Hi, we have a chance to build an own-brand robot vacuum cleaner for one of the big appliance makers. They want a smooth domed top. It's for people in small flats with mostly hard floors and a few thin rugs, who won't pay for a premium machine. Volume is 50,000 a year. They reopen the price every year, so I want parts and assembly at €45 or less from the start, and bought items that more than one supplier can give us.

It has to go under furniture: less than 80 mm high, less than 300 mm across the hard body, under 1.8 kg. I need at least 0.2 m/s and an hour per charge at 16 W average, on 14.4 V like the rest of their cordless range. It must reach dust at least 10 mm outside its own body, along skirting boards. It should hold 0.15 litre of dust, up to 0.1 kg, and be emptied without tools. It must get over 10 mm bevelled door sills, stay off stairs, and notice furniture before it hits it. People run it from an app or an infrared remote. The dock already exists: a 38 kHz infrared beam, and 20 V, 1 A on two sprung contacts that are 66 mm apart, 39 mm behind the robot's nose, and work from 7 to 11 mm above the floor. The same adapter's 5.5 x 2.1 mm plug must also fit the robot directly.

We're plastics moulders with an assembly line. Our tools open straight, with slides if need be, but we can't turn a part out of a mould. The line is people with hand screwdrivers, so keep it simple to put together.

## Design

I start with the loads. I plan for 1.5 kg, so the floor carries 14.7 N, or 15.7 N with a full bin. On a rug I allow 0.15 of that as rolling drag, 2.4 N. An hour at 16 W is 16 Wh. The price rules out anything that needs its own motor without earning it.

**What fits under the dome**

A round body can turn on the spot beside a wall without catching a corner, so I draw it 270 mm across. A laser turret would navigate better, but 20 mm of turret on a 70 mm body makes 90 mm, over the limit, and it costs too much. Four reflective infrared eyes behind the rim, at 34 and 68 degrees to each side, look for furniture, and the dock receiver has a lamp beside it for what lies straight ahead. A sprung bumper would catch what the eyes miss, but it adds a large moving shell, so I leave it out. A missed chair leg is hit with ½ × 1.5 × 0.24² = 0.04 J.

For pick-up I weigh a driven roller brush against a plain suction slot. The roller is better on carpet, but it needs a sixth motor and wraps hair. The floors are mostly hard and the price is tight, so the slot wins. Two side brushes feed it. Their axes lie 98 mm from the centre and they sweep a radius of 52, so the bristles reach 15 mm past the rim diagonally ahead, but only 4 mm past the body's side.

The bin takes the middle, the battery lies ahead of it and the fan behind. The lid's rear corners come to about 0.7 mm from the dome's underside, which is what sets the height at 70.

**Wheels beside the bin**

A wheel motor with its encoder is 38 mm long. Set across the robot, inboard of its gearbox, it would reach to 26 mm from the centreline, or about 41 in a 300 mm body. The bin's half width is 53. So each motor lies along the rolling direction and drives through a worm.

The worm turns 30 teeth, then 14 turn 28: 60 to 1. At 6,000 rpm the 45 mm wheel makes 100 rpm, or 0.236 m/s. The motor gives 2.5 mN m, and with 35% efficiency that makes 0.0025 × 60 × 0.35 = 0.05 N m, or 2.3 N per tyre. Two tyres give more than 4 N against the 2.4 N of drag. I size the drive for a peak of 0.18 N m, which is 8 N at the tyre. That is more than the tyre can grip, so at a sill grip is the limit. At this peak the final gear's teeth see 0.18 / 0.0112 = 16 N, about 13 MPa on a 5 mm face of module 0.8, which PA6 carries. The worm's lead angle is 4.9 degrees, so friction above about 0.09 holds the wheels without a brake. Whether the greased teeth keep above that has to be tested.

The axle is 4 mm stainless steel. With 5.9 N on the tyre, 8.3 mm outside the middle of its bronze bush, it bends at about 8 MPa.

The whole gearbox swings on a 3 mm pin, 46 mm behind the axle because the brush drives fill the room ahead. The pin lies only 14 mm above the floor, so the tyre's push has little lever on the arm. The wheel can drop 14 mm. An open-wound spring pulls about 5.7 N on a lever of 34 mm, which presses the tyre down with 5.7 × 34 / 46 = 4.2 N. That is less than the 5.9 N the wheel carries, or 5.1 N if the robot comes out at only 1.3 kg, so on a flat floor the robot sits on its upper stops. Close-wound coils would add initial tension and could lift it off them. At full drop a finger on the gearbox presses a microswitch.

The caster roller carries about a fifth of the weight, by my estimate of the centre of mass. Two ramps beside it lift the nose before the roller meets an edge. The caster pulls out by hand when hair gets in.

**Moving the grit**

Grit of 1 mm falls at about 7 m/s, so the air has to rise faster than that. The chimney is 46 x 8 mm, or 360 mm² with its corners. I estimate a flow of 3.6 litres a second, which gives 10 m/s. A trailing rubber lip closes the slot's rear edge. A flap on the chimney keeps dust in the bin when the fan stops. The air then passes a fleece and a pleated filter of 136 cm², drops into the fan duct and leaves through five slots in the rim. The impeller is 50 mm and turns at 14,000 rpm, a tip speed of 37 m/s, on a flat 9 W brushless motor.

**Power and leads**

Four 18500 lithium-ion cells in series give 14.4 V and 1.2 Ah, or 17.3 Wh. The wheel and brush motors are common 12 V sizes, pulsed down from the pack. Two plated pads under the nose meet the dock, and a jack in the rim takes the plug. The main switch cuts the pack from every drive. Each lead plugs into the main board above the battery. The wheel leads have a slack loop for the swing, and forks on the chassis keep the rear leads off the springs.

**What our moulds ask for**

At 50,000 a year the shells and most mechanical pieces are moulded. The chassis and top housing are PC-ABS, the dome gloss PC, the gearboxes PA6. Their main walls run from 1.6 to 2.8 mm, with draft. The two kinds of worm wheel have helical teeth that our tools can't release, so those gears are moulded with a plain rim and hobbed. Nylon runs on acetal in every mesh. One worm serves all four geared drives, and gears, axles and wheels are the same left and right. Only the gearbox and brush-drive housings are handed, which costs extra tools. The chassis needs no slides. The motor plates and charging pads are stamped.

**Building and opening it**

The wheel modules, brush drives, fan and caster are built on the bench. Most units then go into the chassis from above. The top housing's leads are long enough to plug in while it stands 120 mm above the chassis. Eight screws from below close it. The battery follows from below, behind a door with two screws, and then the brushes, with one screw each. The dome is held by three pairs of magnets of 4.5 N each, against about 4 N from the bin's gaskets. A fingertip in a notch at the back peels it off, and the bin lifts out.

**Against the brief**

- Height: met as drawn, 70 mm; the taller dome that the dust needs must stay under 80. Width: met, 270 mm, or just under 271 if measured over the switch knob. The soft bristles reach further.
- Mass: met on paper, 1.5 kg planned. The listed parts come to about 1.3 kg without leads.
- Speed: met, 0.236 m/s at the motor's rated speed.
- An hour at 16 W on 14.4 V: to be tested. A new pack holds 17.3 Wh against 16, and emptying it within an hour costs some of that margin. Below about 93% of its capacity the pack falls short, and ageing will take it there, so I have to find 18500 cells of more than 1.2 Ah. With every motor at full working current the draw nears 18 W, so the real average is to be tested.
- Edge reach: missed along a straight wall. The bristles reach 15 mm past the rim diagonally ahead, but only 87 + 52 − 135 = 4 mm past the side. From the same axes their sweep must grow to at least 58 mm, as 87 + 58 − 135 = 10. Longer bristles alone don't do: their tips would run about 12 mm into a dropped tyre, against about 6 with a sweep of 52, and that is deeper than they can spring aside. The brush's place, its sweep and the wheel's drop have to be worked out together. A sweep of 58 also passes close to the raised tyres and leaves nothing over for bent or worn bristles, so both the gap and the reach have to be tested.
- Dust: missed as drawn, and to be tested with the 0.1 kg. There is about 0.2 litre up to the lid, but only about 0.09 litre below the inlet flap, so 0.15 litre has to pile up past the flap without choking it or the filter. Lying level it buries the flap, so the chimney must rise by about 0.06 / 0.09 × 19 = 13 mm. The lid, filter and dome must rise too, so that the flap can open and the air can pass over the dust and under the lid's ribs to the filter, and the brief leaves just under 10 mm for that, or about 7 at the lid's rear corners, where the dome falls away. How the flap, the air and the filter share it has to be worked out.
- Emptying without tools: met. Magnets hold the dome, the bin lifts out, and its lid has two thumb latches.
- Sills of 10 mm: to be tested. The floor lies only 9 mm up and the nozzle 7, so the belly slides over the sill while the springs press the tyres down. The grip left to them then has to be worked out first. I expect it to cross at working speed. At a creep with poor grip it may stick on square edges of about 6 mm.
- Stairs: to be tested. The front sensor looks down 33 mm ahead of the caster's contact, which leaves 0.14 s at full speed, or half that just after reversing, while the caster still points forward. No sensor looks down at the back, so it may only reverse over floor it has just crossed.
- Furniture: to be tested. Dark or thin legs are the risk.
- App, remote and finding the dock: provided for by the Wi-Fi module and two receivers, to be tested.
- Dock contacts: met; plug: to be tested. The pads are 66 mm apart, 39 mm behind the nose and 8.6 mm above the floor, and the jack takes 5.5 x 2.1. It sits nearly 4 mm inside the rim, so the plug's grip may be at most about 9 mm across; that has to be checked on the adapter.
- Volume of 50,000 and straight-opening tools: met by the processes above, except for the worm. Its tool can part along the axis, but beside the parting line the thread's flanks catch by about 0.04 mm and have to be eased.
- Simple assembly by hand: to be tested. There are 56 screws, and the welded, heat-staked and pressed joints need bench tools.
- €45: not costed. Parts and assembly have to be priced before we order tools. The plain slot, fixed rim, brushed wheel and brush motors and shared worm serve it.
- More than one supplier: likely for the brushed motors, cells and connectors, which are common sizes. The fan motor with its built-in driver and the long-stroke drop switch still need a second source.

I accept that deep carpet will stay dirtier than with a roller. Two more weak spots stay open: a dropped wheel touches the bristle tips, and nobody may stand on it. Someone who steps on it could fall or crush the battery, so the manual must forbid it, and before release a test with an adult's weight on the dome must show that the cells stay whole even if the shell cracks.

**Still open**

The model that follows doesn't have these yet:

- The wider brush sweep, with room for a dropped wheel: holds up the release, as the brief's edge reach depends on it.
- The taller chimney, with the lid, filter and dome raised to suit: holds it up too, as the 0.15 litre depends on it.
- Cells of higher capacity: needed before release, so that an ageing pack still lasts the hour.
- The worm's eased flanks: needed before its tool is cut.

design.py (build123d, millimetres) builds the pieces and their assembly, and ends with product, the parts list, where each made piece names the folder of its shop programs. Its other words: bodies: what moves as one, the first standing still; joins: how the copies of a body hold; joints: a tree, each at 0 in the pose drawn; stops: copies that meet at the end of a range; couples: gears, screws, belts and cables; followers: pushed along until they touch; rolls: how it runs on the floor; springs: their two ends; cables: drawn only; order: each copy with the way it comes from, and how far; show: about six seconds of the product at work; along: threaded on before the wire is fixed; bends: pressed aside as the other moves; limbs: a latch, tab or flap that bends as part of its piece; yearly: how many are made in a year; spec: the ratings, loads, sizes and flows of such a product; drives: what moves each axis; tools: tool points with their payload. Part 1 of 3:

FILE: design.py
"""Domed robot vacuum cleaner. The front is -y, the robot's left is +x."""

import functools
import math

from build123d import *


JOIN, CUT, KEEP, ASIDE = Mode.ADD, Mode.SUBTRACT, Mode.INTERSECT, Mode.PRIVATE
LOW = (Align.CENTER, Align.CENTER, Align.MIN)
SIDES = (1, -1)  # left, right

# Mouldings and their screws
DOME_WALL, RIM_WALL, SHELL, WALL, THIN, DRAFT, RIB_DRAFT = 2.6, 2.6, 2.8, 2.2, 1.6, 1.0, 0.6
SCREW_D, PILOT, CLEAR, BOSS, PILOT_DEPTH = 2.6, 2.15, 2.9, 5.5, 7.5
PEG, PEG_PLAY, PEG_LUG, LEAD_IN, PRESS, GLUE_GAP = 1.8, 0.1, 4.8, 0.3, 0.05, 0.1
KNURL = 0.08  # the ridges of knurled shafts and grooved pins stand 0.2 over size and cut into the plastic
CLIP_T, CLIP_SLOT, CLIP_LAND = 0.6, 0.65, 1.2  # DIN 6799: the clip, its groove, and the shaft beyond

# Skin
RADIUS, HEIGHT = 135, 70
DOME_R, SEAM_Z, SEAT_Z, SEAM_GAP = 130.2, 39.5, 37.7, 0.8
CROWN_R = (DOME_R**2 + (HEIGHT - SEAM_Z) ** 2) / (2 * (HEIGHT - SEAM_Z))
SPLIT_Z, SHOULDER_Z, LEDGE_Z = 23.5, 32, 35.8
DECK_TOP, DECK_UNDER = 3, 5.2  # depths below the dome's face
BASE_Z, KNEE_R, KNEE_ROUND, LIP_Z = 9, 115, 12, 22.3  # underside
FLOOR_Z = BASE_Z + SHELL
ROOT_Z = FLOOR_Z - 0.6  # where ribs and bosses start, inside the floor
WINDOW_D, WINDOW_H, WINDOW_AT = 8, 5.6, [(23.5, 89), (26, 76.5)]  # lamp and receiver: angle from the front, radius
SENSOR_ANGLES, SENSOR_Z = (34, 68, -34, -68), 30.6
RECESS_R, RECESS_BACK, RECESS_MOUTH, SEAT_R = 130.6, (12, 10.4), (19.5, 10.8), 127.8
RING_D, RING_BORE, EYE_D, EYE_H = 10, 8, 6, 6
LENS_D, LENS_R, BEACON_D, BEACON_AT = 10.4, 130, 3.4, (8.2, 2.6)
RIM_BOARD_R, SMALL_BOARD = 123.4, 1.0
STUD_X, STUD_D, STUD_HEAD = 5.2, 1.5, (2.6, 0.7)  # each ring is heat-staked to its board

# Housing screws, locating tabs and dome magnets
HOUSING_SCREW_R, HOUSING_SCREW_ANGLES = 123, [s * a for a in (17, 92, 126, 149) for s in SIDES]
GUSSET_ANGLES = [s * a for a in (12, 23, 29, 88, 120) for s in SIDES]
TAB_R, TAB_ANGLES = 131.1, [s * a for a in (17, 51, 83, 139) for s in SIDES]
MAGNET_D, MAGNET_H, MAGNET_SKIN = 8, 2, 1  # 4.5 N a pair through the deck's skin, against 4 N of the bin's gaskets
MAGNETS = [(85, -19), (-85, -19), (0, -110)]  # all lie far from the notch, so that 3 N there peel the dome off
NOTCH, NOTCH_R, NOTCH_Z = (24, 20), 120.5, SPLIT_Z + WALL  # a fingertip lifts the dome at the back: 12 high, 10 deep

# Wheel module: u runs from the axle to the motor, w up, z toward the wheel
TRACK, AXLE_Y, WHEEL_D, WHEEL_W, RIM_D = 180, 21, 45, 14, 39
WHEEL_IN, WHEEL_FLANGE, TILT, TREADS, SPOKES, DISH_D, DISH_Z = 12.5, 1.2, 7, 20, 10, 19, 24.3
TYRE_W = WHEEL_W - WHEEL_FLANGE
TYRE_AT = Pos(0, 0, WHEEL_IN + TYRE_W / 2)
GEARBOX_X = TRACK / 2 - WHEEL_IN - WHEEL_W / 2
WORM_M, WORM_PITCH_D, WORM_L, WORM_MID, WORM_ROOT_W, WORM_CHAMFER, SHAFT_D = 0.6, 7, 12, 7, 0.4, 1.2, 2
WORM_D, WORM_ROOT_D, WORM_LEAD = WORM_PITCH_D + 2 * WORM_M, WORM_PITCH_D - 2.5 * WORM_M, math.pi * WORM_M
SPUR_M, WORM_WHEEL_TEETH, PINION_TEETH, FINAL_TEETH, SHIFT, BACKLASH = 0.8, 30, 14, 28, 0.3, 0.1
WORM_WHEEL_W, FINAL_FACE = 4, (2.8, 7.8)
LEAD_ANGLE = math.degrees(math.atan(WORM_M / WORM_PITCH_D))
COMPOUND_U = SPUR_M * (PINION_TEETH + FINAL_TEETH) / 2
MOTOR_W = (WORM_M * WORM_WHEEL_TEETH + WORM_PITCH_D) / 2
MOTOR_GAP, SHAFT_L = 13.7, 22  # motor face to the mesh, and to the shaft's tip, which runs in a seat of the case
MOTOR_U = COMPOUND_U + MOTOR_GAP
MOTOR_D, MOTOR_L, ENCODER_L, MOTOR_HOLES = 24.4, 30.8, 7.5, 17
PLATE_L, PLATE_W, PLATE_T, PLATE_CORNER, PLATE_BORE, PLATE_HOLE = 28, 11, 1, 1, 6.5, 3.2
ROOM_DEPTH, GEARBOX_WALL, CRADLE_END = {1: 8.6, -1: 4.8}, 1.8, 51  # outer and inner half
GEARBOX_EARS, GEARBOX_PEGS, EAR_H = [(-10, 14.2), (14, 22), (37, -4.2)], [(10.2, -10.8), (5.4, 15)], 4.5
# The pivot lies under the motor, 14 above the floor, so that the tyre's push has little lever on the arm; the wheel drops 14.
PIVOT_AT, SWING, PIVOT_PIN, PIVOT_PIN_L, TRUNNION_END, PIVOT_SEAT = (47, -2.6), 17, 3, 45, 18.4, 6
SADDLE_Z, SADDLE_TOP, SADDLE_SCREW = 20, 21.5, 6.5
CAP_SCREW, CAP_PEG, CAP_T = 7, -5.5, 3.6
EYE_AT, EYE_R = (23, 29), 3
FINGER_Y, FINGER_T, DROP_Z = (-5.5, 9.5), 3.2, 20.5  # the finger's ends and its underside at full drop
BUSH_BORE, BUSH_D, BUSH_L, GEAR_PIN, GEAR_PIN_L, GEAR_PIN_START = 4, 7, 4, 3, 20, -9.4
JOURNAL_D, JOURNAL_END, FLAT_AT, GEAR_SEAT, WHEEL_SEAT = 3, -7.6, 1.5, (-4.5, 8.3), 15.5
WHEEL_STOP = WHEEL_SEAT + 1  # behind its lead-in, the wheel stops on the end of the axle's flat
AXLE_D, AXLE_JOURNAL = BUSH_BORE - 0.04, JOURNAL_D - 0.04
AXLE_GROOVES = [(2.3, JOURNAL_END - 0.3 - CLIP_SLOT), (3.2, DISH_Z + 0.15)]  # diameter and start; the clips keep axle and wheel on
AXLE_ENDS = (AXLE_GROOVES[0][1] - CLIP_LAND, AXLE_GROOVES[1][1] + CLIP_SLOT + CLIP_LAND)
SPRING_X, POST_Y, POST_Z, POST_PEG = GEARBOX_X - WALL / 2, -22, 47, 3.2
SPRING_D, SPRING_WIRE, SPRING_COILS, SPRING_FREE = 4.6, 0.5, 50, 33.5
SWITCH_X, SWITCH_Y, SWITCH_SIZE, SWITCH_PLAY, CLAMP_Y = 74.5, -7, (5.8, 12.8, 6.5), 0.15, -10.6
PLUNGER_Y, PLUNGER_H, PLUNGER_PRESSED, PLUNGER_STROKE = 4, 2.2, 1.5, 2  # it switches at 0.8
WELL_X, WELL_FRONT, WELL_BACK, STOP_X = 100, AXLE_Y - 25.5, AXLE_Y + 26.5, 76

# Side brushes
BRUSH_X, BRUSH_Y, BRUSH_R, BRUSH_POSE = 87, -46, 52, {1: -78, -1: 222}
TUFT_ROOT, TUFT_TIP, TUFT_Z, TUFT_START, ARM_END, ARM_D, HUB_D, RAKE = 2.8, 12.5, 9.1, 8.5, 13, 4.8, 16, 14
# Brush drive: y runs from the brush's axis to the worm, x along the motor
BRUSH_TEETH, DRIVE_TURN, DRIVE_Z, HEX_AF, BRUSH_SHAFT = 40, 140, 23.5, 5.5, 7
BRUSH_WORM_Y = (WORM_M * BRUSH_TEETH + WORM_PITCH_D) / 2
BRUSH_MOTOR, DRIVE_DEPTH, DRIVE_EAR_T = (20.4, 15.4, 25), 4.9, 2
DRIVE_EARS, DRIVE_PEGS = [(-15.5, 9.5), (-2, -18), (24, 0.5)], [(-14, -8), (15.5, 2)]
HUB_TOP, HEX_END, HUB_FLOOR, HUB_BOTTOM, HUB_CORE, FELT_D, FELT_T = 12.2, 9.6, 8.4, 6, 9.4, 13.2, 1
HUB_DISH, HUB_DISH_Z = (39, 18.4), HUB_TOP + FELT_T + 0.2  # the hub lies in a dish of the base, and its felt runs free

# Caster
CASTER_Y, TRAIL, ROLLER_D, ROLLER_W, ROLLER_PIN, FORK_D = -95, 8, 20, 11, 2, 29
FORK_Z, FORK_WALL, FORK_TOP, ROLLER_PIN_L = 21, 2, 25.4, 16
SOCKET_D, SOCKET_Z, CASTER_BUSH = 36.8, FORK_TOP + 0.5, (3, 6, 15)
STEM_BOSS_Z = SOCKET_Z + CASTER_BUSH[2]
STEM_D, STEM_HEAD, STEM_TOP = CASTER_BUSH[0] - 0.1, (5.5, 1.2), STEM_BOSS_Z + 2.6
STEM_GROOVE, STEM_GROOVE_Z, GRIP_RING = 2.4, (STEM_BOSS_Z + 0.2, STEM_BOSS_Z + 0.6), (3.2, 0.25)  # the ring closes in its groove as the caster is pulled out
SKID_X, SKID = 21.5, [(-110, BASE_Z), (-96, 5), (-93.5, 5), (-87.6, BASE_Z)]  # two ramps lift the nose at an edge before the roller meets it

# Air path
# At 3.6 litres a second the air runs at 7 m/s under the lip and 10 to 11 m/s up the chimney; 1 mm grit falls at 7.
NOZZLE_Y, NOZZLE, NOZZLE_Z, NOZZLE_RAMP, INLET = -14.5, (56, 8.6), 7, 55, (46, 8)
SCRAPER, LIP_T, LIP_RAKE, LIP_GAP = (76, 3.2, 1.5), 0.6, 40, 0.2  # length, height and thickness of its root; its lip trails
SCRAPER_Y = NOZZLE_Y + NOZZLE[1] / 2 + THIN + SCRAPER[2] / 2
BIN, BIN_Y, BIN_ROUND, BIN_BOTTOM, BIN_TOP, BIN_STEP_Y, BIN_STEP_Z = (106, 79), 13, 10, 13.9, 54.2, 34.4, 23.5
BIN_WALL, FLANGE = 2, (BIN[0] + 2 * THIN, BIN[1] + 2 * THIN)
BIN_ROOM = (BIN[0] - 2 * BIN_WALL, BIN[1] - 2 * BIN_WALL)
CHIMNEY_Z, FLAP_LAND, FLAP, OUTLET, OUTLET_Y = 35, 3.6, (52, 14, 0.5), (60, 7), 45.2
BIN_GUIDE_Z, BIN_GUIDE_RAMP = 17, 2.1  # the guides of the bin's foot slope out to the well's wall
LID_Z, CATCH_Z, LATCH_W, THUMB_TAB, GRIP, GRIP_Z = 55.6, 45.6, 16, (15, 6, 1.8), (28, 123), 42.5
FILTER_Y, FILTER_T, SEAL_WEB, SEAL_GAP, SEAL_CORNER = 35.8, 1, 3, 2.1, 1
FRAME = (96.8, LID_Z - BIN_STEP_Z - BIN_WALL - 2 * SEAL_GAP, 4)
FILTER_BOX, PLEAT_PACK, PLEATS, FRAME_BACK = (91, 9.5), (87.2, 21.8, 8), 39, 1.3  # 136 cm2 of medium
GASKET_WEB, GASKET_T, LID_GASKET_T = 3.2, 3, 2  # soft, semi-closed EPDM sponge, 5 kPa at its squeeze of 30%
LID_RIBS, LID_RIB_H = [(-23.5, 84), (10, 99), (46, 95)], 8  # y and length
FAN_Y, FAN_TURN, DUCT_Z, SCROLL_TOP, FAN_MOTOR_Z = 90, -107, 19.8, 31.2, 34
SCROLL_Z = DUCT_Z + THIN
SCROLL_R, SCROLL_STEP, TONGUE_Y, SPOUT_X, SPOUT_FLARE, FAN_EYE = 28.75, 2.25, 18.5, -37.5, 15, 22
SCROLL_BOSSES, FAN_FEET = [(-27.2, 13.4), (8, -31.4), (15.5, 30.7)], [(37, -20), (-37, -20)]
IMPELLER_D, BLADES, BLADE_IN, BLADE_ANGLE, SHROUD_Z, BLADE_Z, BACK_Z = 50, 9, 13.6, 25, 22.1, 23.1, 29
EYE_TOP = SHROUD_Z + 0.8
FAN_MOTOR_D, FAN_MOTOR_L, FAN_MOTOR_HOLES = 27, 11, 16
EXHAUST_Y, EXHAUST_W, VENTS, VENT, VENT_PITCH, VENT_TOP = 30.6, 30, 5, (7, 4.3), 5.7, 33.7  # a box leads the spout to slots in the rim

# Battery, contacts and boards
BAY_Y, BAY, BAY_TOP, PACK = -52.5, (107, 39), 31.6, (104, 37.2, 18.6)
NICHE_AT, NICHE, PACK_PLUG = (37, -75.5), (33, 18), (37, -77.8)  # the pack's plug lies in a niche of the bay, with a finger's room each side
DOOR, DOOR_LAP, DOOR_SCREW_X, DOOR_CUP, HEAD_SINK, PAD_FOAM = (130, 43.2, 2), 2.1, 59.6, 8, (5.4, 2.2), (90, 26, 3)
DOOR_Z, DOOR_SEAT = BASE_Z + DOOR[2], BASE_Z + HEAD_SINK[1] + THIN
PAD_AT, PAD, PAD_FACE, PAD_CORNER, PAD_T, PAD_TAB, PAD_FOLD, PAD_BEND = (33, -96), (16, 14), 13.4, 1.5, 0.4, 5, 3, 0.4
PAD_LEG = SHELL + PAD_T + PAD_FOLD - (2 - math.pi / 2) * (PAD_BEND + PAD_T / 2)  # a tab before it is folded over
BOARD_Z, BOARD_T = 36.2, 1.6
BOARD_SIDE = [(64, -32.5), (64, -62), (39.5, -95.5), (29, -95.5), (17.5, -84)]
BOARD_EDGE = BOARD_SIDE + [(-x, y) for x, y in reversed(BOARD_SIDE)]
BOARD_HOLES = [(s * x, y) for x, y in ((60, -36.5), (35, -91.5)) for s in SIDES]
GUIDE_AT, GUIDE_W, GUIDE_Z = (62.4, -1), 6, (41.5, 46.5)  # forks that keep the rear leads off springs and gearboxes
CLIFF_AT, CLIFF_Z, CLIFF_CUP, CLIFF_EYE, CLIFF_DEPTH = [(0, 120), (78, 117.5), (-78, 117.5)], 23.5, (6.2, 9.2), 4.1, 8
CLIFF_SPAN, CLIFF_BOARD, CLIFF_SCREW, CLIFF_LEAD = 2 * CLIFF_EYE + CLIFF_CUP[0], (34, 9), 13.3, -15
OBSTACLE_BOARD, DOCK_BOARD, OBSTACLE_LEAD, DOCK_LEAD = (20, 10), (26, 10), -8.2, -10.5
LAMP_AT, LAMP_BOARD, LAMP_SCREW, LAMP_Z, LAMP_T, LAMP_LEAD = (34, -71.5), (18, 28), (5, 10.5), 46.5, 1.2, (-6.5, 3)
POWER_ANGLE, POWER_R, POWER_BOARD, POWER_SCREW, POWER_Z, POWER_T = 106, 119.5, (41, 15), 16.8, 22.4, 1.2
JACK_AT, JACK, SLIDER_AT, SLIDER, SLIDER_THROW, POWER_LEAD = (-8, -4.5), (9, 14.4, 10.8), (5.5, -4), (12.6, 6.6, 6.4), 3, (5.5, 4.8)
JST = {"PH": (2, 1.9, 4.5, 6, 8), "XH": (2.5, 2.4, 5.75, 7, 9.8)}  # pitch, length of the ends, width, height, height with plug
SOCKETS = {  # of the main board: series, ways, x, y, turn; that of the battery hangs under it
    "battery": ("XH", 3, *PACK_PLUG, 90), "power": ("XH", 4, 35, -37.5, 0), "pads": ("PH", 2, 19, -78, 0), "fan": ("PH", 4, -35, -37.5, 0),
    "front cliff": ("PH", 3, -31.5, -77, 0), "dock": ("PH", 4, -20.5, -77, 0), "lamp": ("PH", 4, 23.5, -44, 0),
    "left front eye": ("PH", 3, 47.6, -59.5, 0), "right front eye": ("PH", 3, -39.5, -69, 0),
    **{f"{hand} {use}": ("PH", ways, s * x, y, s * turn) for s, hand in zip(SIDES, ("left", "right")) for use, ways, x, y, turn in (
        ("wheel", 5, 48.5, -37.5, 0), ("drop", 2, 59.5, -45, 90), ("cliff", 3, 59.5, -54, 90),
        ("side eye", 3, 55, -64.5, 50), ("brush", 2, 48.5, -72, 50))},
}
SIGNAL_WIRE, MOTOR_WIRE, POWER_WIRE, WIRE_BEND = 0.9, 1.0, 1.3, 3.3  # AWG 28, 26 and 22; bend radius in diameters
CORE_COLOURS = ("red", "black", "yellow", "white", "blue")
TWISTS = {  # degrees that a lead twists at each corner, so that every core meets its own pad
    "power": (0, 0, 60, 60), "lamp": (90, 0, 0), "left cliff": (75,), "front cliff": (75,), "right wheel": (0, 0, 0, 0, -75),
    "right brush": (-30,), "right side eye": (0, 0, 0, -45, -60, -45), "left front eye": (0, -45, -45, -45, 0, 0),
}

# Armatures of the motors: diameter, start and end
WHEEL_ARMATURE, BRUSH_ARMATURE, FAN_ARMATURE = (16, -6, -25), (11.5, -3, -19), (23, -5.2, -9.6)


def crown(r, depth=0):
    """Height of the dome's sphere at radius r, or of the sphere that lies depth below it."""
    return HEIGHT - CROWN_R + math.sqrt((CROWN_R - depth) ** 2 - r**2)


def crown_radius(z, depth=0):
    return math.sqrt((CROWN_R - depth) ** 2 - (z - HEIGHT + CROWN_R) ** 2)


def polar(r, angle):
    return (r * math.cos(math.radians(angle)), r * math.sin(math.radians(angle)))


def around(angle, r, z=0):
    """A place at an angle from the front; its -y points outward."""
    return Rot(0, 0, angle) * Pos(0, -r, z)


def facing(angle, r, z=SENSOR_Z):
    """A place in the rim; its z points outward and its y up."""
    return around(angle, r, z) * Rot(90, 0, 0)


def spot(place, x=0, y=0, z=0):
    return tuple((place * Pos(x, y, z)).position)


def both(x, y):
    return [(s * x, y) for s in SIDES]


def magnet_z(at):
    """Where a magnet of the dome lies on the deck."""
    return round(crown(math.hypot(*at) + MAGNET_D / 2 + 1.7, DOME_WALL) - MAGNET_H - 0.3, 1)


FLIP = Rot(180, 0, 0)
MODULE = {s: Plane((s * GEARBOX_X, AXLE_Y, WHEEL_D / 2), (0, *polar(1, -TILT)), (1, 0, 0)).location for s in SIDES}
HANDED = {1: MODULE[1], -1: MODULE[-1] * FLIP}
WHEEL_MOTOR = {s: MODULE[s] * Plane((MOTOR_U, MOTOR_W, 0), (0, -1, 0), (-1, 0, 0)).location for s in SIDES}
_, PIVOT_Y, PIVOT_Z = spot(MODULE[1], *PIVOT_AT)
SADDLES = [s * (GEARBOX_X + k * SADDLE_Z) for s in SIDES for k in SIDES]
DROPPED = Pos(*PIVOT_AT) * Rot(0, 0, TILT - SWING) * Pos(-PIVOT_Y, -PIVOT_Z)  # the product's y and z, seen from a module at full drop
SWITCH_TOP = DROP_Z + PLUNGER_PRESSED - PLUNGER_H
SWITCH_Z = SWITCH_TOP - SWITCH_SIZE[2]
CAPS = [Pos(x, PIVOT_Y, SADDLE_TOP) for x in SADDLES]
CAP_SCREWS = [cap * Pos(0, s * SADDLE_SCREW) for cap in CAPS for s in SIDES]
CLAMPS = [Pos(s * SWITCH_X, CLAMP_Y, SWITCH_TOP) * Rot(0, 0, s * 90) for s in SIDES]
FINAL_ROOM = SPUR_M * FINAL_TEETH / 2 + 1.3
BUMP_Z = WHEEL_D / 2 + FINAL_ROOM + GEARBOX_WALL
SPRING_FROM = {s: Vector(s * SPRING_X, POST_Y + POST_PEG / 2 + 0.1, POST_Z + SPRING_D / 2 + 0.2) for s in SIDES}
SPRING_TO = {s: Vector(spot(MODULE[s], *EYE_AT, -s * WALL / 2)) - Vector(0, EYE_R + 0.3, 0) for s in SIDES}
SPRING_L = (SPRING_TO[1] - SPRING_FROM[1]).length
DRIVE = {s: Pos(s * BRUSH_X, BRUSH_Y) * Rot(0, 0, -s * DRIVE_TURN) for s in SIDES}
BRUSH = {s: Pos(s * BRUSH_X, BRUSH_Y) * Rot(0, 0, BRUSH_POSE[s]) for s in SIDES}
ARMS = [Rot(0, 0, 120 * k) * Pos(HUB_D / 2, 0, TUFT_Z) * Rot(0, 90 + RAKE, 0) * Pos(0, 0, -HUB_D / 2) for k in range(3)]
BRUSH_MOTOR_AT = {s: DRIVE[s] * Plane((s * MOTOR_GAP, BRUSH_WORM_Y, DRIVE_Z), (0, -1, 0), (-s, 0, 0)).location for s in SIDES}
DRIVE_SCREWS = {s: [spot(DRIVE[s], s * x, y)[:2] for x, y in DRIVE_EARS] for s in SIDES}
FAN = Pos(0, FAN_Y)
SCROLL = Rot(0, 0, FAN_TURN)
EXHAUST = FAN * SCROLL * Pos(SPOUT_X, EXHAUST_Y)  # the spout's mouth; the air leaves along its -x
CLIFFS = [around(*at) for at in CLIFF_AT]
POWER = around(POWER_ANGLE, POWER_R)
HOUSING_SCREWS = [around(a, HOUSING_SCREW_R) for a in HOUSING_SCREW_ANGLES]
WINDOWS = [around(angle, r, crown(r) - WINDOW_H) for angle, r in WINDOW_AT]
WINDOW_SLOPE = math.degrees(math.asin(sum(r for _, r in WINDOW_AT) / 2 / CROWN_R))
LAMP_SCREWS = [spot(Pos(*LAMP_AT), *at)[:2] for at in both(*LAMP_SCREW)]
CHASSIS_BOSSES = (  # places and top of the bosses that take a screw from above
    (BOARD_HOLES, BOARD_Z),
    (DRIVE_SCREWS[1] + DRIVE_SCREWS[-1], DRIVE_Z - DRIVE_EAR_T),
    ([(x, FAN_Y + y) for x, y in FAN_FEET], DUCT_Z),
    ([cliff * Pos(CLIFF_SCREW, 0) for cliff in CLIFFS], CLIFF_Z),
    ([POWER * Pos(*at) for at in both(POWER_SCREW, 0)], POWER_Z),
    ([spot(screw)[:2] for screw in CAP_SCREWS], SADDLE_TOP),
    ([spot(clamp, 0, CAP_SCREW)[:2] for clamp in CLAMPS], SWITCH_TOP))


# ---------------------------------------------------------------- moulded features

def lean(height, draft):
    return abs(height) * math.tan(math.radians(draft))


def drafted(sketch, start, end, draft=DRAFT, mode=JOIN):
    """The sketch drawn from one height to another; its sizes hold at the start and shrink from there."""
    prisms = [Solid.extrude_taper(face, (0, 0, abs(end - start)), draft) for face in sketch.faces()]
    add([(p if end > start else p.mirror(Plane.XY)).moved(Pos(0, 0, start)) for p in prisms], mode=mode)


def block(size, start, end, corner=0, draft=DRAFT, mode=JOIN):
    """A drafted rectangle whose sizes hold at the start."""
    with BuildSketch() as outline:
        RectangleRounded(*size, corner) if corner else Rectangle(*size)
    drafted(outline.sketch, start, end, draft, mode)


def rib(size, root, tip, corner=0, draft=RIB_DRAFT, mode=JOIN):
    """A drafted rectangle whose sizes hold at its tip."""
    more = lean(tip - root, draft)
    block((size[0] + 2 * more, size[1] + 2 * more), root, tip, corner and corner + more, draft, mode)


def cone(d_start, d_end, start, end, mode=JOIN):
    with Locations(Pos(0, 0, start) * (FLIP if end < start else Pos())):
        if d_start == d_end:
            Cylinder(d_start / 2, abs(end - start), align=LOW, mode=mode)
        else:
            Cone(d_start / 2, d_end / 2, abs(end - start), align=LOW, mode=mode)


def boss(d, root, tip, draft=RIB_DRAFT, mode=JOIN):
    """A drafted round whose diameter holds at its tip."""
    cone(d + 2 * lean(tip - root, draft), d, root, tip, mode)


def rod(d, start, end, mode=JOIN):
    cone(d, d, start, end, mode)


def bore(d, mouth, floor, draft=0):
    """A hole whose diameter holds at its floor."""
    boss(d, mouth, floor, draft, CUT)


def seat(d, mouth, floor, mode=CUT, draft=0):
    """A hole with a lead-in, whose diameter holds at its mouth."""
    r, inside = d / 2, mouth + math.copysign(LEAD_IN, floor - mouth)
    with BuildPart() as hole:
        turned((0, mouth), (r + LEAD_IN, mouth), (r, inside), (r - lean(floor - inside, draft), floor), (0, floor))
    add(hole.part, mode=mode)


def pilot(mouth, floor, mode=CUT):
    """The cored hole of a thread-forming screw."""
    seat(PILOT, mouth, floor, mode, RIB_DRAFT)


def trough(r, x0, x1, y, parting, depth, mode=JOIN):
    """Half a cylinder along x with drafted ends, flat where it reaches the depth."""
    with BuildPart() as half:
        with Locations(((x0 + x1) / 2, y, parting)):
            Cylinder(r, x1 - x0 + 2, rotation=(0, 90, 0))
        with Locations(((x0 + x1) / 2, y)):
            block((x1 - x0, 2 * r + 4), parting, parting + depth, mode=KEEP)
    add(half.part, mode=mode)


def turned(*points, mode=JOIN):
    """A polygon of (radius, z) revolved about z."""
    with BuildSketch(Plane.XZ) as section:
        Polygon(*points, align=None)
    revolve(section.sketch, Axis.Z, mode=mode)


def fin(outline, width, root, tip):
    """A drafted rib across x, with an outline of (y, z); its width holds at the height tip."""
    ys = [y for y, _ in outline]
    with BuildPart() as web:
        with Locations((0, (min(ys) + max(ys)) / 2)):
            rib((width, max(ys) - min(ys)), root, tip)
        with BuildSketch(Plane.YZ):
            Polygon(*outline, align=None)
        extrude(amount=width, both=True, mode=KEEP)
    add(web.part)


def ear(at, toward, d, start, end):
    """A round lug whose web runs into the wall."""
    with BuildSketch() as outline:
        with Locations(Pos(*at) * Rot(0, 0, math.degrees(math.atan2(toward[1] - at[1], toward[0] - at[0])))):
            with Locations((2, 0)):
                SlotCenterToCenter(4, d)
    drafted(outline.sketch, start, end)


def involute(module, teeth, shift=0, turn=0):
    """The outline of a 20 degree spur gear with a tooth at the angle turn."""
    pressure, pitch = math.radians(20), module * teeth / 2
    base, tip, root = pitch * math.cos(pressure), pitch + module * (1 + shift), pitch - module * (1.25 - shift)
    unrolled = lambda a: math.tan(a) - a
    half = lambda r: math.degrees((math.pi / 2 + 2 * shift * math.tan(pressure) - BACKLASH / module) / teeth
                                  + unrolled(pressure) - unrolled(math.acos(min(base / r, 1))))
    foot = base if base > root + 0.05 else root
    edges = []
    for k in range(teeth):
        at = lambda r, side, step=0: polar(r, turn + (k + step) * 360 / teeth + side * half(r))
        for side in SIDES:
            edges.append(Edge.make_three_point_arc(at(foot, side), at((foot + tip) / 2, side), at(tip, side)))
            if foot > root:
                edges.append(Edge.make_line(at(root, side), at(foot, side)))
        edges += [Edge.make_line(at(tip, -1), at(tip, 1)), Edge.make_line(at(root, 1), at(root, -1, 1))]
    return Face(Wire(edges))


def teeth(module, count, start, end, shift=0, turn=0):
    with BuildSketch(Plane.XY.offset(start)) as outline:
        add(involute(module, count, shift, turn))
    extrude(outline.sketch, end - start)


def worm_wheel(count, middle, hobbed):
    """Right-hand helical teeth that lie along the worm's thread, or the rim from which they are cut."""
    start, twist = middle - WORM_WHEEL_W / 2, math.degrees(lean(WORM_WHEEL_W, LEAD_ANGLE) / (WORM_M * count / 2))
    if hobbed:
        outline = involute(WORM_M, count, turn=-twist / 2)
        add(Solid.extrude_linear_with_rotation(outline, (0, 0, 0), (0, 0, WORM_WHEEL_W), twist).moved(Pos(0, 0, start)))
    else:
        boss(WORM_M * (count + 2), start + WORM_WHEEL_W, start)


def groove(inner, outer, mouth, floor):
    """An annular core-out with draft on both walls."""
    more = lean(floor - mouth, 2)
    turned((inner, mouth), (outer, mouth), (outer - more, floor), (inner + more, floor), mode=CUT)


def flatted_hole(start, end):
    """The seat of the axle: snug on its round, and driven by its flat."""
    with BuildSketch(Plane.XY.offset(start)) as outline:
        Circle((AXLE_D - PRESS) / 2)
        with Locations((FLAT_AT - 0.02 + 1, 0)):
            Rectangle(2, AXLE_D, mode=CUT)
    extrude(outline.sketch, end - start, mode=CUT)


# ---------------------------------------------------------------- dome, top housing, chassis

@functools.cache
def under_crown(depth, reach=128):
    """All that lies below the sphere at that depth, down to the housings' joint."""
    with BuildPart() as body:
        with BuildSketch(Plane.XZ):
            with BuildLine():
                RadiusArc((0, crown(0, depth)), (reach, crown(reach, depth)), CROWN_R - depth)
                Polyline((reach, crown(reach, depth)), (reach, SPLIT_Z), (0, SPLIT_Z), (0, crown(0, depth)))
            make_face()
        revolve(axis=Axis.Z)
    return body.part


def make_dome():
    inside = crown_radius(SEAT_Z, DOME_WALL)
    with BuildPart() as dome:
        for at in MAGNETS:  # magnet sockets
            with Locations(at):
                boss(MAGNET_D + 2.8, HEIGHT, magnet_z(at))
                bore(MAGNET_D + 0.1, magnet_z(at), magnet_z(at) + MAGNET_H)
                cone(MAGNET_D - 0.8, MAGNET_D - 1.8, magnet_z(at), HEIGHT, CUT)
        with Locations(*WINDOWS):
            boss(WINDOW_D + 2.6, WINDOW_H + 3, 0)
        lid_top = LID_Z + BIN_WALL  # a ring holds the bin down on its gaskets
        turned((21.5, lid_top), (22.5, lid_top), (22.65, HEIGHT), (21.35, HEIGHT))
        add(under_crown(DOME_WALL / 2), mode=KEEP)
        with BuildSketch(Plane.XZ) as section:
            with BuildLine():
                RadiusArc((0, HEIGHT), (DOME_R, SEAM_Z), CROWN_R)
                Polyline((DOME_R, SEAM_Z), (DOME_R + 0.05, SEAT_Z), (inside, SEAT_Z))
                RadiusArc((0, HEIGHT - DOME_WALL), (inside, SEAT_Z), CROWN_R - DOME_WALL)
                Line((0, HEIGHT - DOME_WALL), (0, HEIGHT))
            make_face()
            fillet(section.vertices().sort_by_distance((DOME_R, SEAM_Z, 0))[0], 1)
        revolve(axis=Axis.Z)
        with Locations(*WINDOWS):
            cone(WINDOW_D + 0.1, WINDOW_D + 0.1 - 2 * lean(8, RIB_DRAFT), 0, 8, CUT)
    return dome.part


def make_window():
    """A lens flush with the dome."""
    slope = Pos(0, 0, WINDOW_H) * Rot(WINDOW_SLOPE, 0, 0)
    with BuildPart() as window:
        cone(WINDOW_D - 0.05, WINDOW_D - 0.05 - 2 * lean(8, RIB_DRAFT), 0, 8)
        split(bisect_by=Plane(slope), keep=Keep.BOTTOM)
        rod(WINDOW_D + 2.4, -1.1, 0)
        with BuildPart(mode=CUT):
            cone(WINDOW_D - 2.6, WINDOW_D - 3, -1.1, 8)
            split(bisect_by=Plane(slope).offset(-1.4), keep=Keep.BOTTOM)
    return window.part


def recess(reach=RADIUS + 1):
    """The flared recess of one obstacle sensor, in the coordinates of facing(angle, 0)."""
    share = (reach - RECESS_R) / (RADIUS - RECESS_R)
    with BuildPart() as room:
        with BuildSketch(Plane.XY.offset(RECESS_R)):
            RectangleRounded(*RECESS_BACK, 2)
        with BuildSketch(Plane.XY.offset(reach)):
            RectangleRounded(*(a + (b - a) * share for a, b in zip(RECESS_BACK, RECESS_MOUTH)), 2)
        loft(ruled=True)
    return room.part


def front_openings(reach=RADIUS + 1):
    """The holes of the dock receiver and of the beacon beside it, in the coordinates of facing(0, 0)."""
    with BuildPart() as room:
        mouth, eye = RADIUS - 2, (EYE_D + GLUE_GAP) / 2
        turned((0, SEAT_R - 0.5), (eye, SEAT_R - 0.5), (eye, LENS_R), (LENS_D / 2, LENS_R),
               (LENS_D / 2, mouth), (LENS_D / 2 + lean(reach - mouth, 8), reach), (0, reach))
        with Locations(BEACON_AT):
            boss(BEACON_D - 0.2, reach, SEAT_R - 0.5, DRAFT)
    return room.part


def power_notches(mode):
    """Openings of the jack and the main switch in the rim."""
    top, outward = POWER_Z + POWER_T, POWER_R - RADIUS + 1.5
    with Locations(POWER * Pos(JACK_AT[0], outward)):
        rib((JACK[0] + 1.4, 7), SPLIT_Z, top + JACK[2] + 0.3, draft=DRAFT, mode=mode)
    with Locations(POWER * Pos(SLIDER_AT[0], outward)):
        rib((SLIDER[0] - 2, 7), SPLIT_Z, top + SLIDER[2], draft=DRAFT, mode=mode)


def bin_well(grow, mode):
    """The well of the bin and its two finger pockets, grown by a wall."""
    with Locations((0, BIN_Y)):
        block((FLANGE[0] + 1.9 + 2 * grow, FLANGE[1] + 1.9 + 2 * grow), HEIGHT, SPLIT_Z, BIN_ROUND + 2.5 + grow, mode=mode)
        block((GRIP[0] + 2 * grow, GRIP[1] + 2 * grow), HEIGHT, GRIP_Z - 0.9 * grow, 5 + grow, mode=mode)


def window_slot(mode):
    outer, inner = (Vector(spot(window)[:2]) for window in WINDOWS)
    with BuildSketch() as outline:
        SlotCenterPoint((outer + inner) / 2, inner, WINDOW_D + 5.4)
    drafted(outline.sketch, LAMP_Z + 2, crown(inner.length) + 2, mode=mode)


def wheel_wells(root, tip):
    for s in SIDES:
        with Locations((s * WELL_X, (WELL_FRONT + WELL_BACK) / 2)):
            rib((THIN, WELL_BACK - WELL_FRONT + THIN), root, tip)
        for y, length in ((WELL_FRONT, 17), (WELL_BACK, 13.5)):
            with Locations((s * (WELL_X - length / 2), y)):
                rib((length, THIN), root, tip)


def exhaust_cheeks(root, tip):
    with Locations(EXHAUST), Locations(*[(-4, s * EXHAUST_W / 2) for s in SIDES]):
        rib((12, THIN), root, tip)


def exhaust_slots(mode):
    with Locations(EXHAUST * Pos(-9.7, 0)), GridLocations(0, VENT_PITCH, 1, VENTS):
        rib(VENT, SPLIT_Z, VENT_TOP, draft=DRAFT, mode=mode)


def deck_underside():
    """All that hangs from the deck."""
    with BuildPart() as hanging:
        with BuildPart():
            wheel_wells(crown(WELL_X - 17), SPLIT_Z)
            with Locations(*both(STOP_X, AXLE_Y)):  # upper stops of the wheel modules
                rib((6, THIN), crown(STOP_X), BUMP_Z)
                rib((THIN, 5), crown(STOP_X), BUMP_Z)
        with BuildPart():
            for at in MAGNETS:
                with Locations(at):
                    boss(MAGNET_D + 7.4, HEIGHT, magnet_z(at) - THIN)
                    boss(MAGNET_D + 3.2, magnet_z(at), magnet_z(at) - MAGNET_SKIN - MAGNET_H - 0.5)
            with Locations(*LAMP_SCREWS):
                boss(BOSS, HEIGHT, LAMP_Z)
            with Locations(*HOUSING_SCREWS):
                boss(BOSS + 0.3, SEAM_Z + 2, SPLIT_Z)
        with BuildPart():
            exhaust_cheeks(SEAM_Z + 2, SPLIT_Z)
            with Locations(EXHAUST * Pos(1, 0)):  # closes the exhaust's box over the fan cover
                rib((THIN, EXHAUST_W), SEAM_Z + 2, SCROLL_TOP + 2)
            with Locations(around(180, NOTCH_R - THIN + 9)):  # walls and floor of the finger notch
                rib((NOTCH[0] + 2 * WALL, 18), SEAM_Z + 4, SPLIT_Z, 3 + THIN, DRAFT)
        bin_well(2, JOIN)
        with BuildPart(mode=KEEP):
            add(under_crown((DECK_TOP + DECK_UNDER) / 2))
            rod(2 * RADIUS - RIM_WALL, SPLIT_Z, LEDGE_Z + 0.6)
        with Locations(*[place * Pos(0, -6.1) for place in HOUSING_SCREWS]):
            rib((1.2, 7.6), LEDGE_Z + 0.4, SPLIT_Z + 3.5)
    return hanging.part


def make_top_housing(drilled=True):
    """The matt rim with the deck that lies under the dome."""
    lip, inner = DOME_R + SEAM_GAP, RADIUS - RIM_WALL
    top_r, under_r = crown_radius(SEAT_Z, DECK_TOP), crown_radius(LEDGE_Z, DECK_UNDER)
    with BuildPart() as housing:
        with BuildSketch(Plane.XZ):
            with BuildLine():
                RadiusArc((0, crown(0, DECK_TOP)), (top_r, SEAT_Z), CROWN_R - DECK_TOP)
                Polyline((top_r, SEAT_Z), (lip - 0.05, SEAT_Z), (lip, SEAM_Z), (lip + 0.4, SEAM_Z))
                side = Line((RADIUS, SPLIT_Z), (RADIUS - lean(SHOULDER_Z - SPLIT_Z, DRAFT), SHOULDER_Z))
                TangentArc(side @ 1, (lip + 0.4, SEAM_Z), tangent=side % 1)
                Polyline((RADIUS, SPLIT_Z), (inner, SPLIT_Z), (inner - 0.2, LEDGE_Z - 2), (inner - 1.5, LEDGE_Z), (under_r, LEDGE_Z))
                RadiusArc((0, crown(0, DECK_UNDER)), (under_r, LEDGE_Z), CROWN_R - DECK_UNDER)
                Line((0, crown(0, DECK_UNDER)), (0, crown(0, DECK_TOP)))
            make_face()
        revolve(axis=Axis.Z)
        with BuildPart():  # sensor seats behind the rim
            with BuildSketch(mode=ASIDE) as horn:
                Polygon((-7.3, -SEAT_R), (-11, -inner - 0.1), (11, -inner - 0.1), (7.3, -SEAT_R), align=None)
            with Locations(*[Rot(0, 0, a) for a in SENSOR_ANGLES]):
                drafted(horn.sketch, LEDGE_Z + 0.6, SPLIT_Z, RIB_DRAFT)
            with Locations((0, -SEAT_R - 2.8)):
                block((LENS_D + 3, 5.6), LEDGE_Z + 0.6, SPLIT_Z, draft=RIB_DRAFT)
            with Locations((BEACON_AT[0], -SEAT_R - 2.8)):
                block((BEACON_D + 3, 5.6), LEDGE_Z + 0.6, SENSOR_Z - 0.6, draft=RIB_DRAFT)
        with BuildPart(mode=CUT):  # openings of the rim
            with Locations(*[facing(a, 0) for a in SENSOR_ANGLES]):
                add(recess())
                if drilled:
                    rod(RING_D, SEAT_R - 0.5, RECESS_R)
            with Locations(facing(0, 0)):
                add(front_openings())
            power_notches(JOIN)
            exhaust_slots(JOIN)
        add(deck_underside())
        with BuildPart(mode=CUT):  # openings of the deck
            bin_well(0, JOIN)
            with Locations(around(180, NOTCH_R + NOTCH[1] / 2)):
                rib(NOTCH, SEAM_Z + 4, NOTCH_Z, 3, DRAFT)
            for at in MAGNETS:
                with Locations(at):
                    boss(MAGNET_D + 3.8, HEIGHT, magnet_z(at), DRAFT)
                    rod(MAGNET_D + GLUE_GAP, magnet_z(at) - MAGNET_SKIN, magnet_z(at) - MAGNET_SKIN - MAGNET_H - 0.5)
            window_slot(JOIN)
            with Locations(*LAMP_SCREWS):
                pilot(LAMP_Z, LAMP_Z + PILOT_DEPTH, JOIN)
            with Locations(*HOUSING_SCREWS):
                pilot(SPLIT_Z, LEDGE_Z + 1, JOIN)
    return housing.part


@functools.cache
def bowl(inset, top=SPLIT_Z):
    """The chassis' outer shape, or the shape that lies inset inside it."""
    edge = RADIUS - 0.5
    slope = math.atan2(LIP_Z - BASE_Z, edge - KNEE_R)
    knee = (KNEE_R - inset * math.tan(slope / 2), BASE_Z + inset)
    brim = (knee[0] + (SPLIT_Z - knee[1]) / math.tan(slope), SPLIT_Z)
    side = [brim] if inset else [(edge, LIP_Z), (edge + 0.05, SPLIT_Z)]
    if top > SPLIT_Z:
        side.append((side[-1][0], top))
    with BuildPart() as body:
        with BuildSketch(Plane.XZ) as section:
            Polygon((0, knee[1]), knee, *side, (0, top), align=None)
            fillet(section.vertices().sort_by_distance((*knee, 0))[0], KNEE_ROUND - inset)
        revolve(axis=Axis.Z)
    return body.part


def slope_fittings():
    """Screw tubes, locating tabs, cliff hoods, brush dishes and bosses, trimmed to the chassis' slope."""
    with BuildPart() as fittings:
        with BuildPart():
            for places, top in CHASSIS_BOSSES:
                with Locations(*places):
                    boss(BOSS, ROOT_Z, top)
            with Locations(*HOUSING_SCREWS):
                boss(9.2, ROOT_Z, SPLIT_Z, DRAFT)
        with Locations(*[around(a, TAB_R) for a in TAB_ANGLES]):
            rib((14, THIN), SPLIT_Z - 4, SPLIT_Z + 2.5)
        with Locations(*CLIFFS):
            rib((CLIFF_SPAN + 3.6, CLIFF_CUP[1] + 3.6), ROOT_Z, CLIFF_Z - 1.1, 2.5, DRAFT)
        with Locations(*[around(a, 122.5) for a in GUSSET_ANGLES]):
            rib((THIN, 17), ROOT_Z, SPLIT_Z - 3)
        exhaust_cheeks(ROOT_Z, SPLIT_Z)
        with Locations(*both(BRUSH_X, BRUSH_Y)):
            cone(HUB_DISH[0] + 1, HUB_DISH[1] + 1, BASE_Z + WALL, HUB_DISH_Z + WALL)
        add(bowl(SHELL / 2, HEIGHT), mode=KEEP)
    return fittings.part


def peg_posts(caps):
    for cap in caps:
        x, y, top = spot(cap, 0, CAP_PEG)
        with Locations((x, y)):
            boss(PEG_LUG - 1, ROOT_Z, top)
            seat(PEG + PEG_PLAY, top, top - 4, draft=RIB_DRAFT)


def bay_outline(size, corner, lap):
    """A rectangle about the battery bay, joined to the niche grown by a lap."""
    with BuildSketch() as outline:
        with Locations((0, BAY_Y)):
            Rectangle(*size)
        with Locations(NICHE_AT):
            Rectangle(NICHE[0] + 2 * lap, NICHE[1] + 2 * lap)
        ends = [p for p in outline.vertices() if abs(p.X) > size[0] / 2 - 1 or p.Y < NICHE_AT[1] - NICHE[1] / 2 + 1]
        fillet(ends, corner)
    return outline.sketch


def wheel_seats():
    """Wheel wells, pivot saddles, spring posts, lead guides and the pockets of the drop switches."""
    with BuildPart() as seats:
        with BuildPart():
            wheel_wells(ROOT_Z, SPLIT_Z)
        with BuildPart():
            with Locations(*[(x, PIVOT_Y) for x in SADDLES]):
                rib((2.4, 2 * SADDLE_SCREW), ROOT_Z, SADDLE_TOP)
                rib((4, PIVOT_PIN + 0.15), SADDLE_TOP, PIVOT_Z - PIVOT_PIN / 2 - 0.05, mode=CUT)
            with Locations(*both(GEARBOX_X, PIVOT_Y)), Locations(*both(PIVOT_PIN_L / 2 + 0.3 + THIN / 2, 0)):  # end stops of the pins
                rib((THIN, 6), ROOT_Z, PIVOT_Z + PIVOT_PIN)
        with BuildPart():
            with Locations(*both(SPRING_X, POST_Y)):
                rib((2.6, 8), ROOT_Z, POST_Z)
                rib((6, 1.4), ROOT_Z, POST_Z - 4)
                rib((2.2, POST_PEG), POST_Z - 1, POST_Z + 5.5, 0.8)
        with BuildPart(), Locations(*both(*GUIDE_AT)):
            rib((GUIDE_W + 2.4, THIN), ROOT_Z, GUIDE_Z[1])
            block((GUIDE_W, 2 * THIN), *reversed(GUIDE_Z), mode=CUT)
        with BuildPart():
            with Locations(*both(SWITCH_X, SWITCH_Y)):
                with Locations(*both(SWITCH_SIZE[0] / 2 + THIN / 2 + SWITCH_PLAY, 0)):
                    rib((THIN, SWITCH_SIZE[1] + 2), ROOT_Z, SWITCH_TOP - 0.8)
                for end, top in ((1, DROP_Z), (-1, SWITCH_Z + 2.5)):  # the taller wall is the wheel's lower stop
                    with Locations((0, end * (SWITCH_SIZE[1] / 2 + 1 + SWITCH_PLAY))):
                        rib((SWITCH_SIZE[0] + 2 * THIN + 0.6, 2), ROOT_Z, top)
                rib((1.4, SWITCH_SIZE[1] + 1), ROOT_Z, SWITCH_Z)
            peg_posts(CLAMPS)
    return seats.part


def caster_socket(grow, root):
    """Wide where the roller sweeps round, narrow round the fork, grown by a wall."""
    wide, narrow, waist = SOCKET_D / 2 + grow, FORK_D / 2 + 1 + grow, ROLLER_D * 3 / 4 + grow / 2
    with BuildPart() as socket:
        turned((0, root), (wide + lean(waist - root, 2), root), (wide, waist), (narrow + 0.15, waist + 4.5), (narrow, SOCKET_Z + grow), (0, SOCKET_Z + grow))
    add(socket.part)


def bin_guide(length):
    """A rib that runs along y away from the bin's foot, with a ramp down to it."""
    fin([(0, ROOT_Z), (length, ROOT_Z), (length, SPLIT_Z), (BIN_GUIDE_RAMP, SPLIT_Z), (0.1, BIN_GUIDE_Z)], 1.4, ROOT_Z, SPLIT_Z)


def floor_fittings():
    """Battery bay, caster socket, the lower walls of the bin's well, and the nozzle."""
    with BuildPart() as fittings:
        drafted(bay_outline([size + 2 * WALL for size in DOOR[:2]], 6, DOOR_LAP + WALL), ROOT_Z, DOOR_Z + WALL)
        drafted(bay_outline([size + 2 * WALL for size in BAY], 5, WALL), DOOR_Z, BAY_TOP + 2)
        with Locations((0, BAY_Y)):
            with Locations(*both(8, 0)):
                rib((1.4, 30), BAY_TOP + 1, BOARD_Z)
            with Locations(*both(DOOR_SCREW_X, 0)):
                boss(DOOR_CUP + 4, DOOR_Z, DOOR_SEAT + WALL)
                boss(BOSS, DOOR_SEAT, DOOR_SEAT + PILOT_DEPTH + THIN)
        with BuildPart(), Locations((0, CASTER_Y)):
            caster_socket(2, ROOT_Z)
            boss(CASTER_BUSH[1] + 3.6, SOCKET_Z + 1, STEM_BOSS_Z, DRAFT)
            with Locations((0, SOCKET_D / 2 + 2)):  # ties the socket to the battery bay
                rib((12, 3), ROOT_Z, ROLLER_D * 3 / 4 + 2)
        with Locations(*both(SKID_X, 0)):
            fin([*SKID, (SKID[-1][0], BASE_Z + 1), (SKID[0][0], BASE_Z + 1)], 2, BASE_Z + 1, SKID[1][1])
        with BuildPart():
            with Locations(*both(FLANGE[0] / 2 + 1.1, 8)):
                rib((THIN, 70), ROOT_Z, SPLIT_Z)
            with Locations(*[Pos(s * (BIN[0] / 2 - 0.2), y) * Rot(0, 0, -s * 90) for s in SIDES for y in (-8, 20)]):
                bin_guide(3)
            with Locations(*[Pos(*at) * Rot(0, 0, 180) for at in both(40, BIN_Y - BIN[1] / 2 + 0.2)]):
                bin_guide(5.5)
            with Locations((0, 10), (0, 28)):
                rib((FLANGE[0] + 2, 1.4), ROOT_Z, BIN_BOTTOM)
        with BuildPart():
            with Locations((0, NOZZLE_Y)):
                rib((NOZZLE[0] + 2, NOZZLE[1] + 2), BASE_Z, NOZZLE_Z, 4, NOZZLE_RAMP)
            with Locations((0, SCRAPER_Y)):
                rib((SCRAPER[0] + 2.4, SCRAPER[2] + 2), BASE_Z, NOZZLE_Z, draft=NOZZLE_RAMP)
            with Locations((0, NOZZLE_Y)):
                block(NOZZLE, NOZZLE_Z, BASE_Z, 3, mode=CUT)
    return fittings.part


@functools.cache
def chassis_hollows():
    """What opens to the underside: screw wells, battery bay, caster socket, brush dishes, the scraper's slot, cliff hoods."""
    with BuildPart() as hollows:
        with Locations(*HOUSING_SCREWS):
            boss(5.8, BASE_Z, SPLIT_Z - WALL, DRAFT)
            rod(CLEAR, BASE_Z, SPLIT_Z)
        with Locations((0, CASTER_Y)):
            caster_socket(0, BASE_Z - 1)
            seat(CASTER_BUSH[1] - 0.08, SOCKET_Z, STEM_BOSS_Z, JOIN)
        with Locations(*both(BRUSH_X, BRUSH_Y)):
            cone(*HUB_DISH, BASE_Z, HUB_DISH_Z)
            rod(BRUSH_SHAFT + 4.2, HUB_DISH_Z, HUB_DISH_Z + WALL)
        with Locations((0, SCRAPER_Y)):
            block((SCRAPER[0] + 0.4, SCRAPER[2] - 0.25), NOZZLE_Z, NOZZLE_Z + SCRAPER[1], draft=RIB_DRAFT)
        with BuildPart():
            drafted(bay_outline([size + 0.6 for size in DOOR[:2]], 4.3, DOOR_LAP + 0.3), BASE_Z, DOOR_Z)
            drafted(bay_outline(BAY, 2.8, 0), DOOR_Z, BAY_TOP)
            with Locations(PACK_PLUG):
                block((7, 11), BAY_TOP, BAY_TOP + 2, 0.6)
            with Locations(*both(DOOR_SCREW_X, BAY_Y)):
                boss(DOOR_CUP + 0.6, DOOR_Z, DOOR_SEAT, DRAFT)
                pilot(DOOR_SEAT, DOOR_SEAT + PILOT_DEPTH, JOIN)
        with Locations(*CLIFFS), Locations(*both(CLIFF_EYE, 0)):  # the wall between two shafts screens the eye from its lamp
            rib((CLIFF_CUP[0] + 0.3, CLIFF_CUP[1] + 0.3), BASE_Z, CLIFF_Z - 1.1, 1.6)
    return hollows.part

def make_chassis():
    """The base, with the seats of all modules."""
    with BuildPart() as chassis:
        add(bowl(0))
        add(bowl(SHELL), mode=CUT)
        with BuildSketch(Plane.XY.offset(BASE_Z)):  # openings of the floor
            with Locations(*both(TRACK / 2, (WELL_FRONT + WELL_BACK) / 2)):
                RectangleRounded(WHEEL_W + 3.4, WELL_BACK - WELL_FRONT - 2.6, 1.5)
            with Locations(*both(GEARBOX_X + 0.5, PIVOT_Y - 30)):
                RectangleRounded(23.6, 65.6, 1.5)
            with Locations(*both(GEARBOX_X, PIVOT_Y)):
                RectangleRounded(2 * TRUNNION_END + 0.4, PIVOT_PIN + 3.4, 0.6)
            with Locations((0, NOZZLE_Y)):
                RectangleRounded(*INLET, 3)
            with Locations(*both(*PAD_AT)), Locations(*both(PAD[0] / 2 - 0.5, 0)):
                Rectangle(1, PAD_TAB + 0.3)
        extrude(amount=SHELL + 1, mode=CUT)
        add([slope_fittings(), wheel_seats(), floor_fittings()])
        add(chassis_hollows(), mode=CUT)
        with BuildPart(mode=CUT):
            for places, top in CHASSIS_BOSSES:
                with Locations(*places):
                    pilot(top, min(top - PILOT_DEPTH, 15), JOIN)
    return chassis.part


def make_sensor_ring(staked=True):
    """The bright ring round an obstacle sensor; z = 0 is the face of its flange, and its sleeve stands on the board."""
    tip, foot = RECESS_R - SEAT_R + 0.2, RIM_BOARD_R + SMALL_BOARD - SEAT_R
    with BuildPart() as ring:
        with BuildSketch():
            SlotOverall(RING_D + 4, RING_D + 0.2)
        extrude(amount=-1.2)
        rod(RING_D - GLUE_GAP, 0, tip)
        boss(EYE_D + 3, -1.2, foot)
        with Locations(*both(STUD_X, 0)):
            back = foot - SMALL_BOARD
            boss(STUD_HEAD[0], -1.2, foot)
            rod(STUD_D, foot, back if staked else back - STUD_HEAD[1] * (STUD_HEAD[0] / STUD_D) ** 2)
            if staked:
                rod(STUD_HEAD[0], back, back - STUD_HEAD[1])
        bore(EYE_D + 0.2, foot, tip, RIB_DRAFT)
        bore(RING_BORE, tip, tip - 1.4)
    return ring.part


def make_front_lens():
    with BuildPart() as lens:
        for r, height, mode in (((LENS_D - GLUE_GAP) / 2, 3.6, JOIN), (LENS_D / 2 - 1.2, 2.4, CUT)):
            with BuildSketch(Plane.XZ):
                with BuildLine():
                    Polyline((0, height), (0, 0), (r, 0), (r, height - 1.4))
                    TangentArc((0, height), (r, height - 1.4), tangent=(1, 0))
                make_face()
            revolve(axis=Axis.Z, mode=mode)
    return lens.part


def make_cliff_window():
    """Two clear cups, for the lamp and the eye of a cliff sensor; z = 0 is the top of their flange."""
    with BuildPart() as cups:
        block((CLIFF_SPAN + 3, CLIFF_CUP[1] + 2.4), 0, -1.1, 2)
        with Locations(*both(CLIFF_EYE, 0)):
            block(CLIFF_CUP, -1.1, -CLIFF_DEPTH, 1.6)
            block((CLIFF_CUP[0] - 2.1, CLIFF_CUP[1] - 2.1), 0, 1.1 - CLIFF_DEPTH, 0.5, mode=CUT)
    return cups.part


def make_battery_door():
    """Its screws lie sunk in two cups."""
    with BuildPart() as door:
        drafted(bay_outline(DOOR[:2], 4, DOOR_LAP), BASE_Z, DOOR_Z)
        with Locations(*[(0, BAY_Y + s * (BAY[1] / 2 - 1.1)) for s in SIDES]):
            rib((BAY[0] - 8, 1.4), DOOR_Z, DOOR_Z + 2)
        with Locations(*both(DOOR_SCREW_X, BAY_Y)):
            boss(DOOR_CUP, DOOR_Z, DOOR_SEAT, DRAFT)
            bore(HEAD_SINK[0], BASE_Z, BASE_Z + HEAD_SINK[1], DRAFT)
            bore(CLEAR, BASE_Z, DOOR_SEAT)
    return door.part


def make_charging_pad(folded=True):
    """A contact whose two tabs pass through the floor and are folded over."""
    x, top = PAD[0] / 2, SHELL + PAD_T
    tab = [(x, SHELL), (x + PAD_FOLD, SHELL), (x + PAD_FOLD, top), (x - PAD_T, top)] if folded else [(x, PAD_LEG), (x - PAD_T, PAD_LEG)]
    right = [(x, -PAD_T), *tab, (x - PAD_T, 0)]
    with BuildPart() as pad:
        with BuildSketch(Plane.XZ) as section:
            Polygon(*right, *[(-u, v) for u, v in reversed(right)], align=None)
            corner = lambda u, v: [p for p in section.vertices() if abs(abs(p.X) - u) + abs(p.Y - v) < 0.01]
            fillet(corner(x - PAD_T, 0) + corner(x, SHELL), PAD_BEND)
            fillet(corner(x, -PAD_T) + corner(x - PAD_T, top), PAD_BEND + PAD_T)
        extrude(amount=PAD_TAB / 2, both=True)
        with BuildSketch():
            RectangleRounded(PAD_FACE, PAD[1], PAD_CORNER)
        extrude(amount=-PAD_T)
    return pad.part


# ---------------------------------------------------------------- wheel modules

def gear_chambers(side, grow, mode):
    """The rooms of gears, worm and motor in the outer (1) or inner (-1) half, grown by a wall."""
    depth = side * (ROOM_DEPTH[side] + grow)
    for u, r in ((0, FINAL_ROOM), (COMPOUND_U, WORM_M * WORM_WHEEL_TEETH / 2 + 1.5)):
        with Locations((u, 0)):
            cone(2 * (r + grow), 2 * (r + grow - lean(depth, DRAFT)), 0, depth, mode)
    with Locations((COMPOUND_U + 2.6, MOTOR_W - 2.5)):
        block((18 + 2 * grow, 15 + 2 * grow), 0, depth, 2 + grow, mode=mode)
    trough(SHAFT_D / 2 + 0.06 + grow, MOTOR_U - SHAFT_L - 0.15 - grow, COMPOUND_U, MOTOR_W, 0, side * 4, mode)  # seat of the shaft's tip
    r = MOTOR_D / 2 + 0.1 + grow
    trough(r, MOTOR_U - 4 - grow, MOTOR_U + 1, MOTOR_W, 0, side * (PLATE_W / 2 + 0.2 + grow), mode)  # room of the screws' heads
    trough(r, MOTOR_U - 0.1 - grow, CRADLE_END + 2 * (not grow), MOTOR_W, 0, side * (r - 0.3 if grow else r + 1), mode)
    with Locations((MOTOR_U - PLATE_T / 2, MOTOR_W)):
        rib((PLATE_T + 0.15 + 2 * grow, PLATE_L + 0.4 + 2 * grow), 0, side * (PLATE_W / 2 + 0.2 + grow), mode=mode)
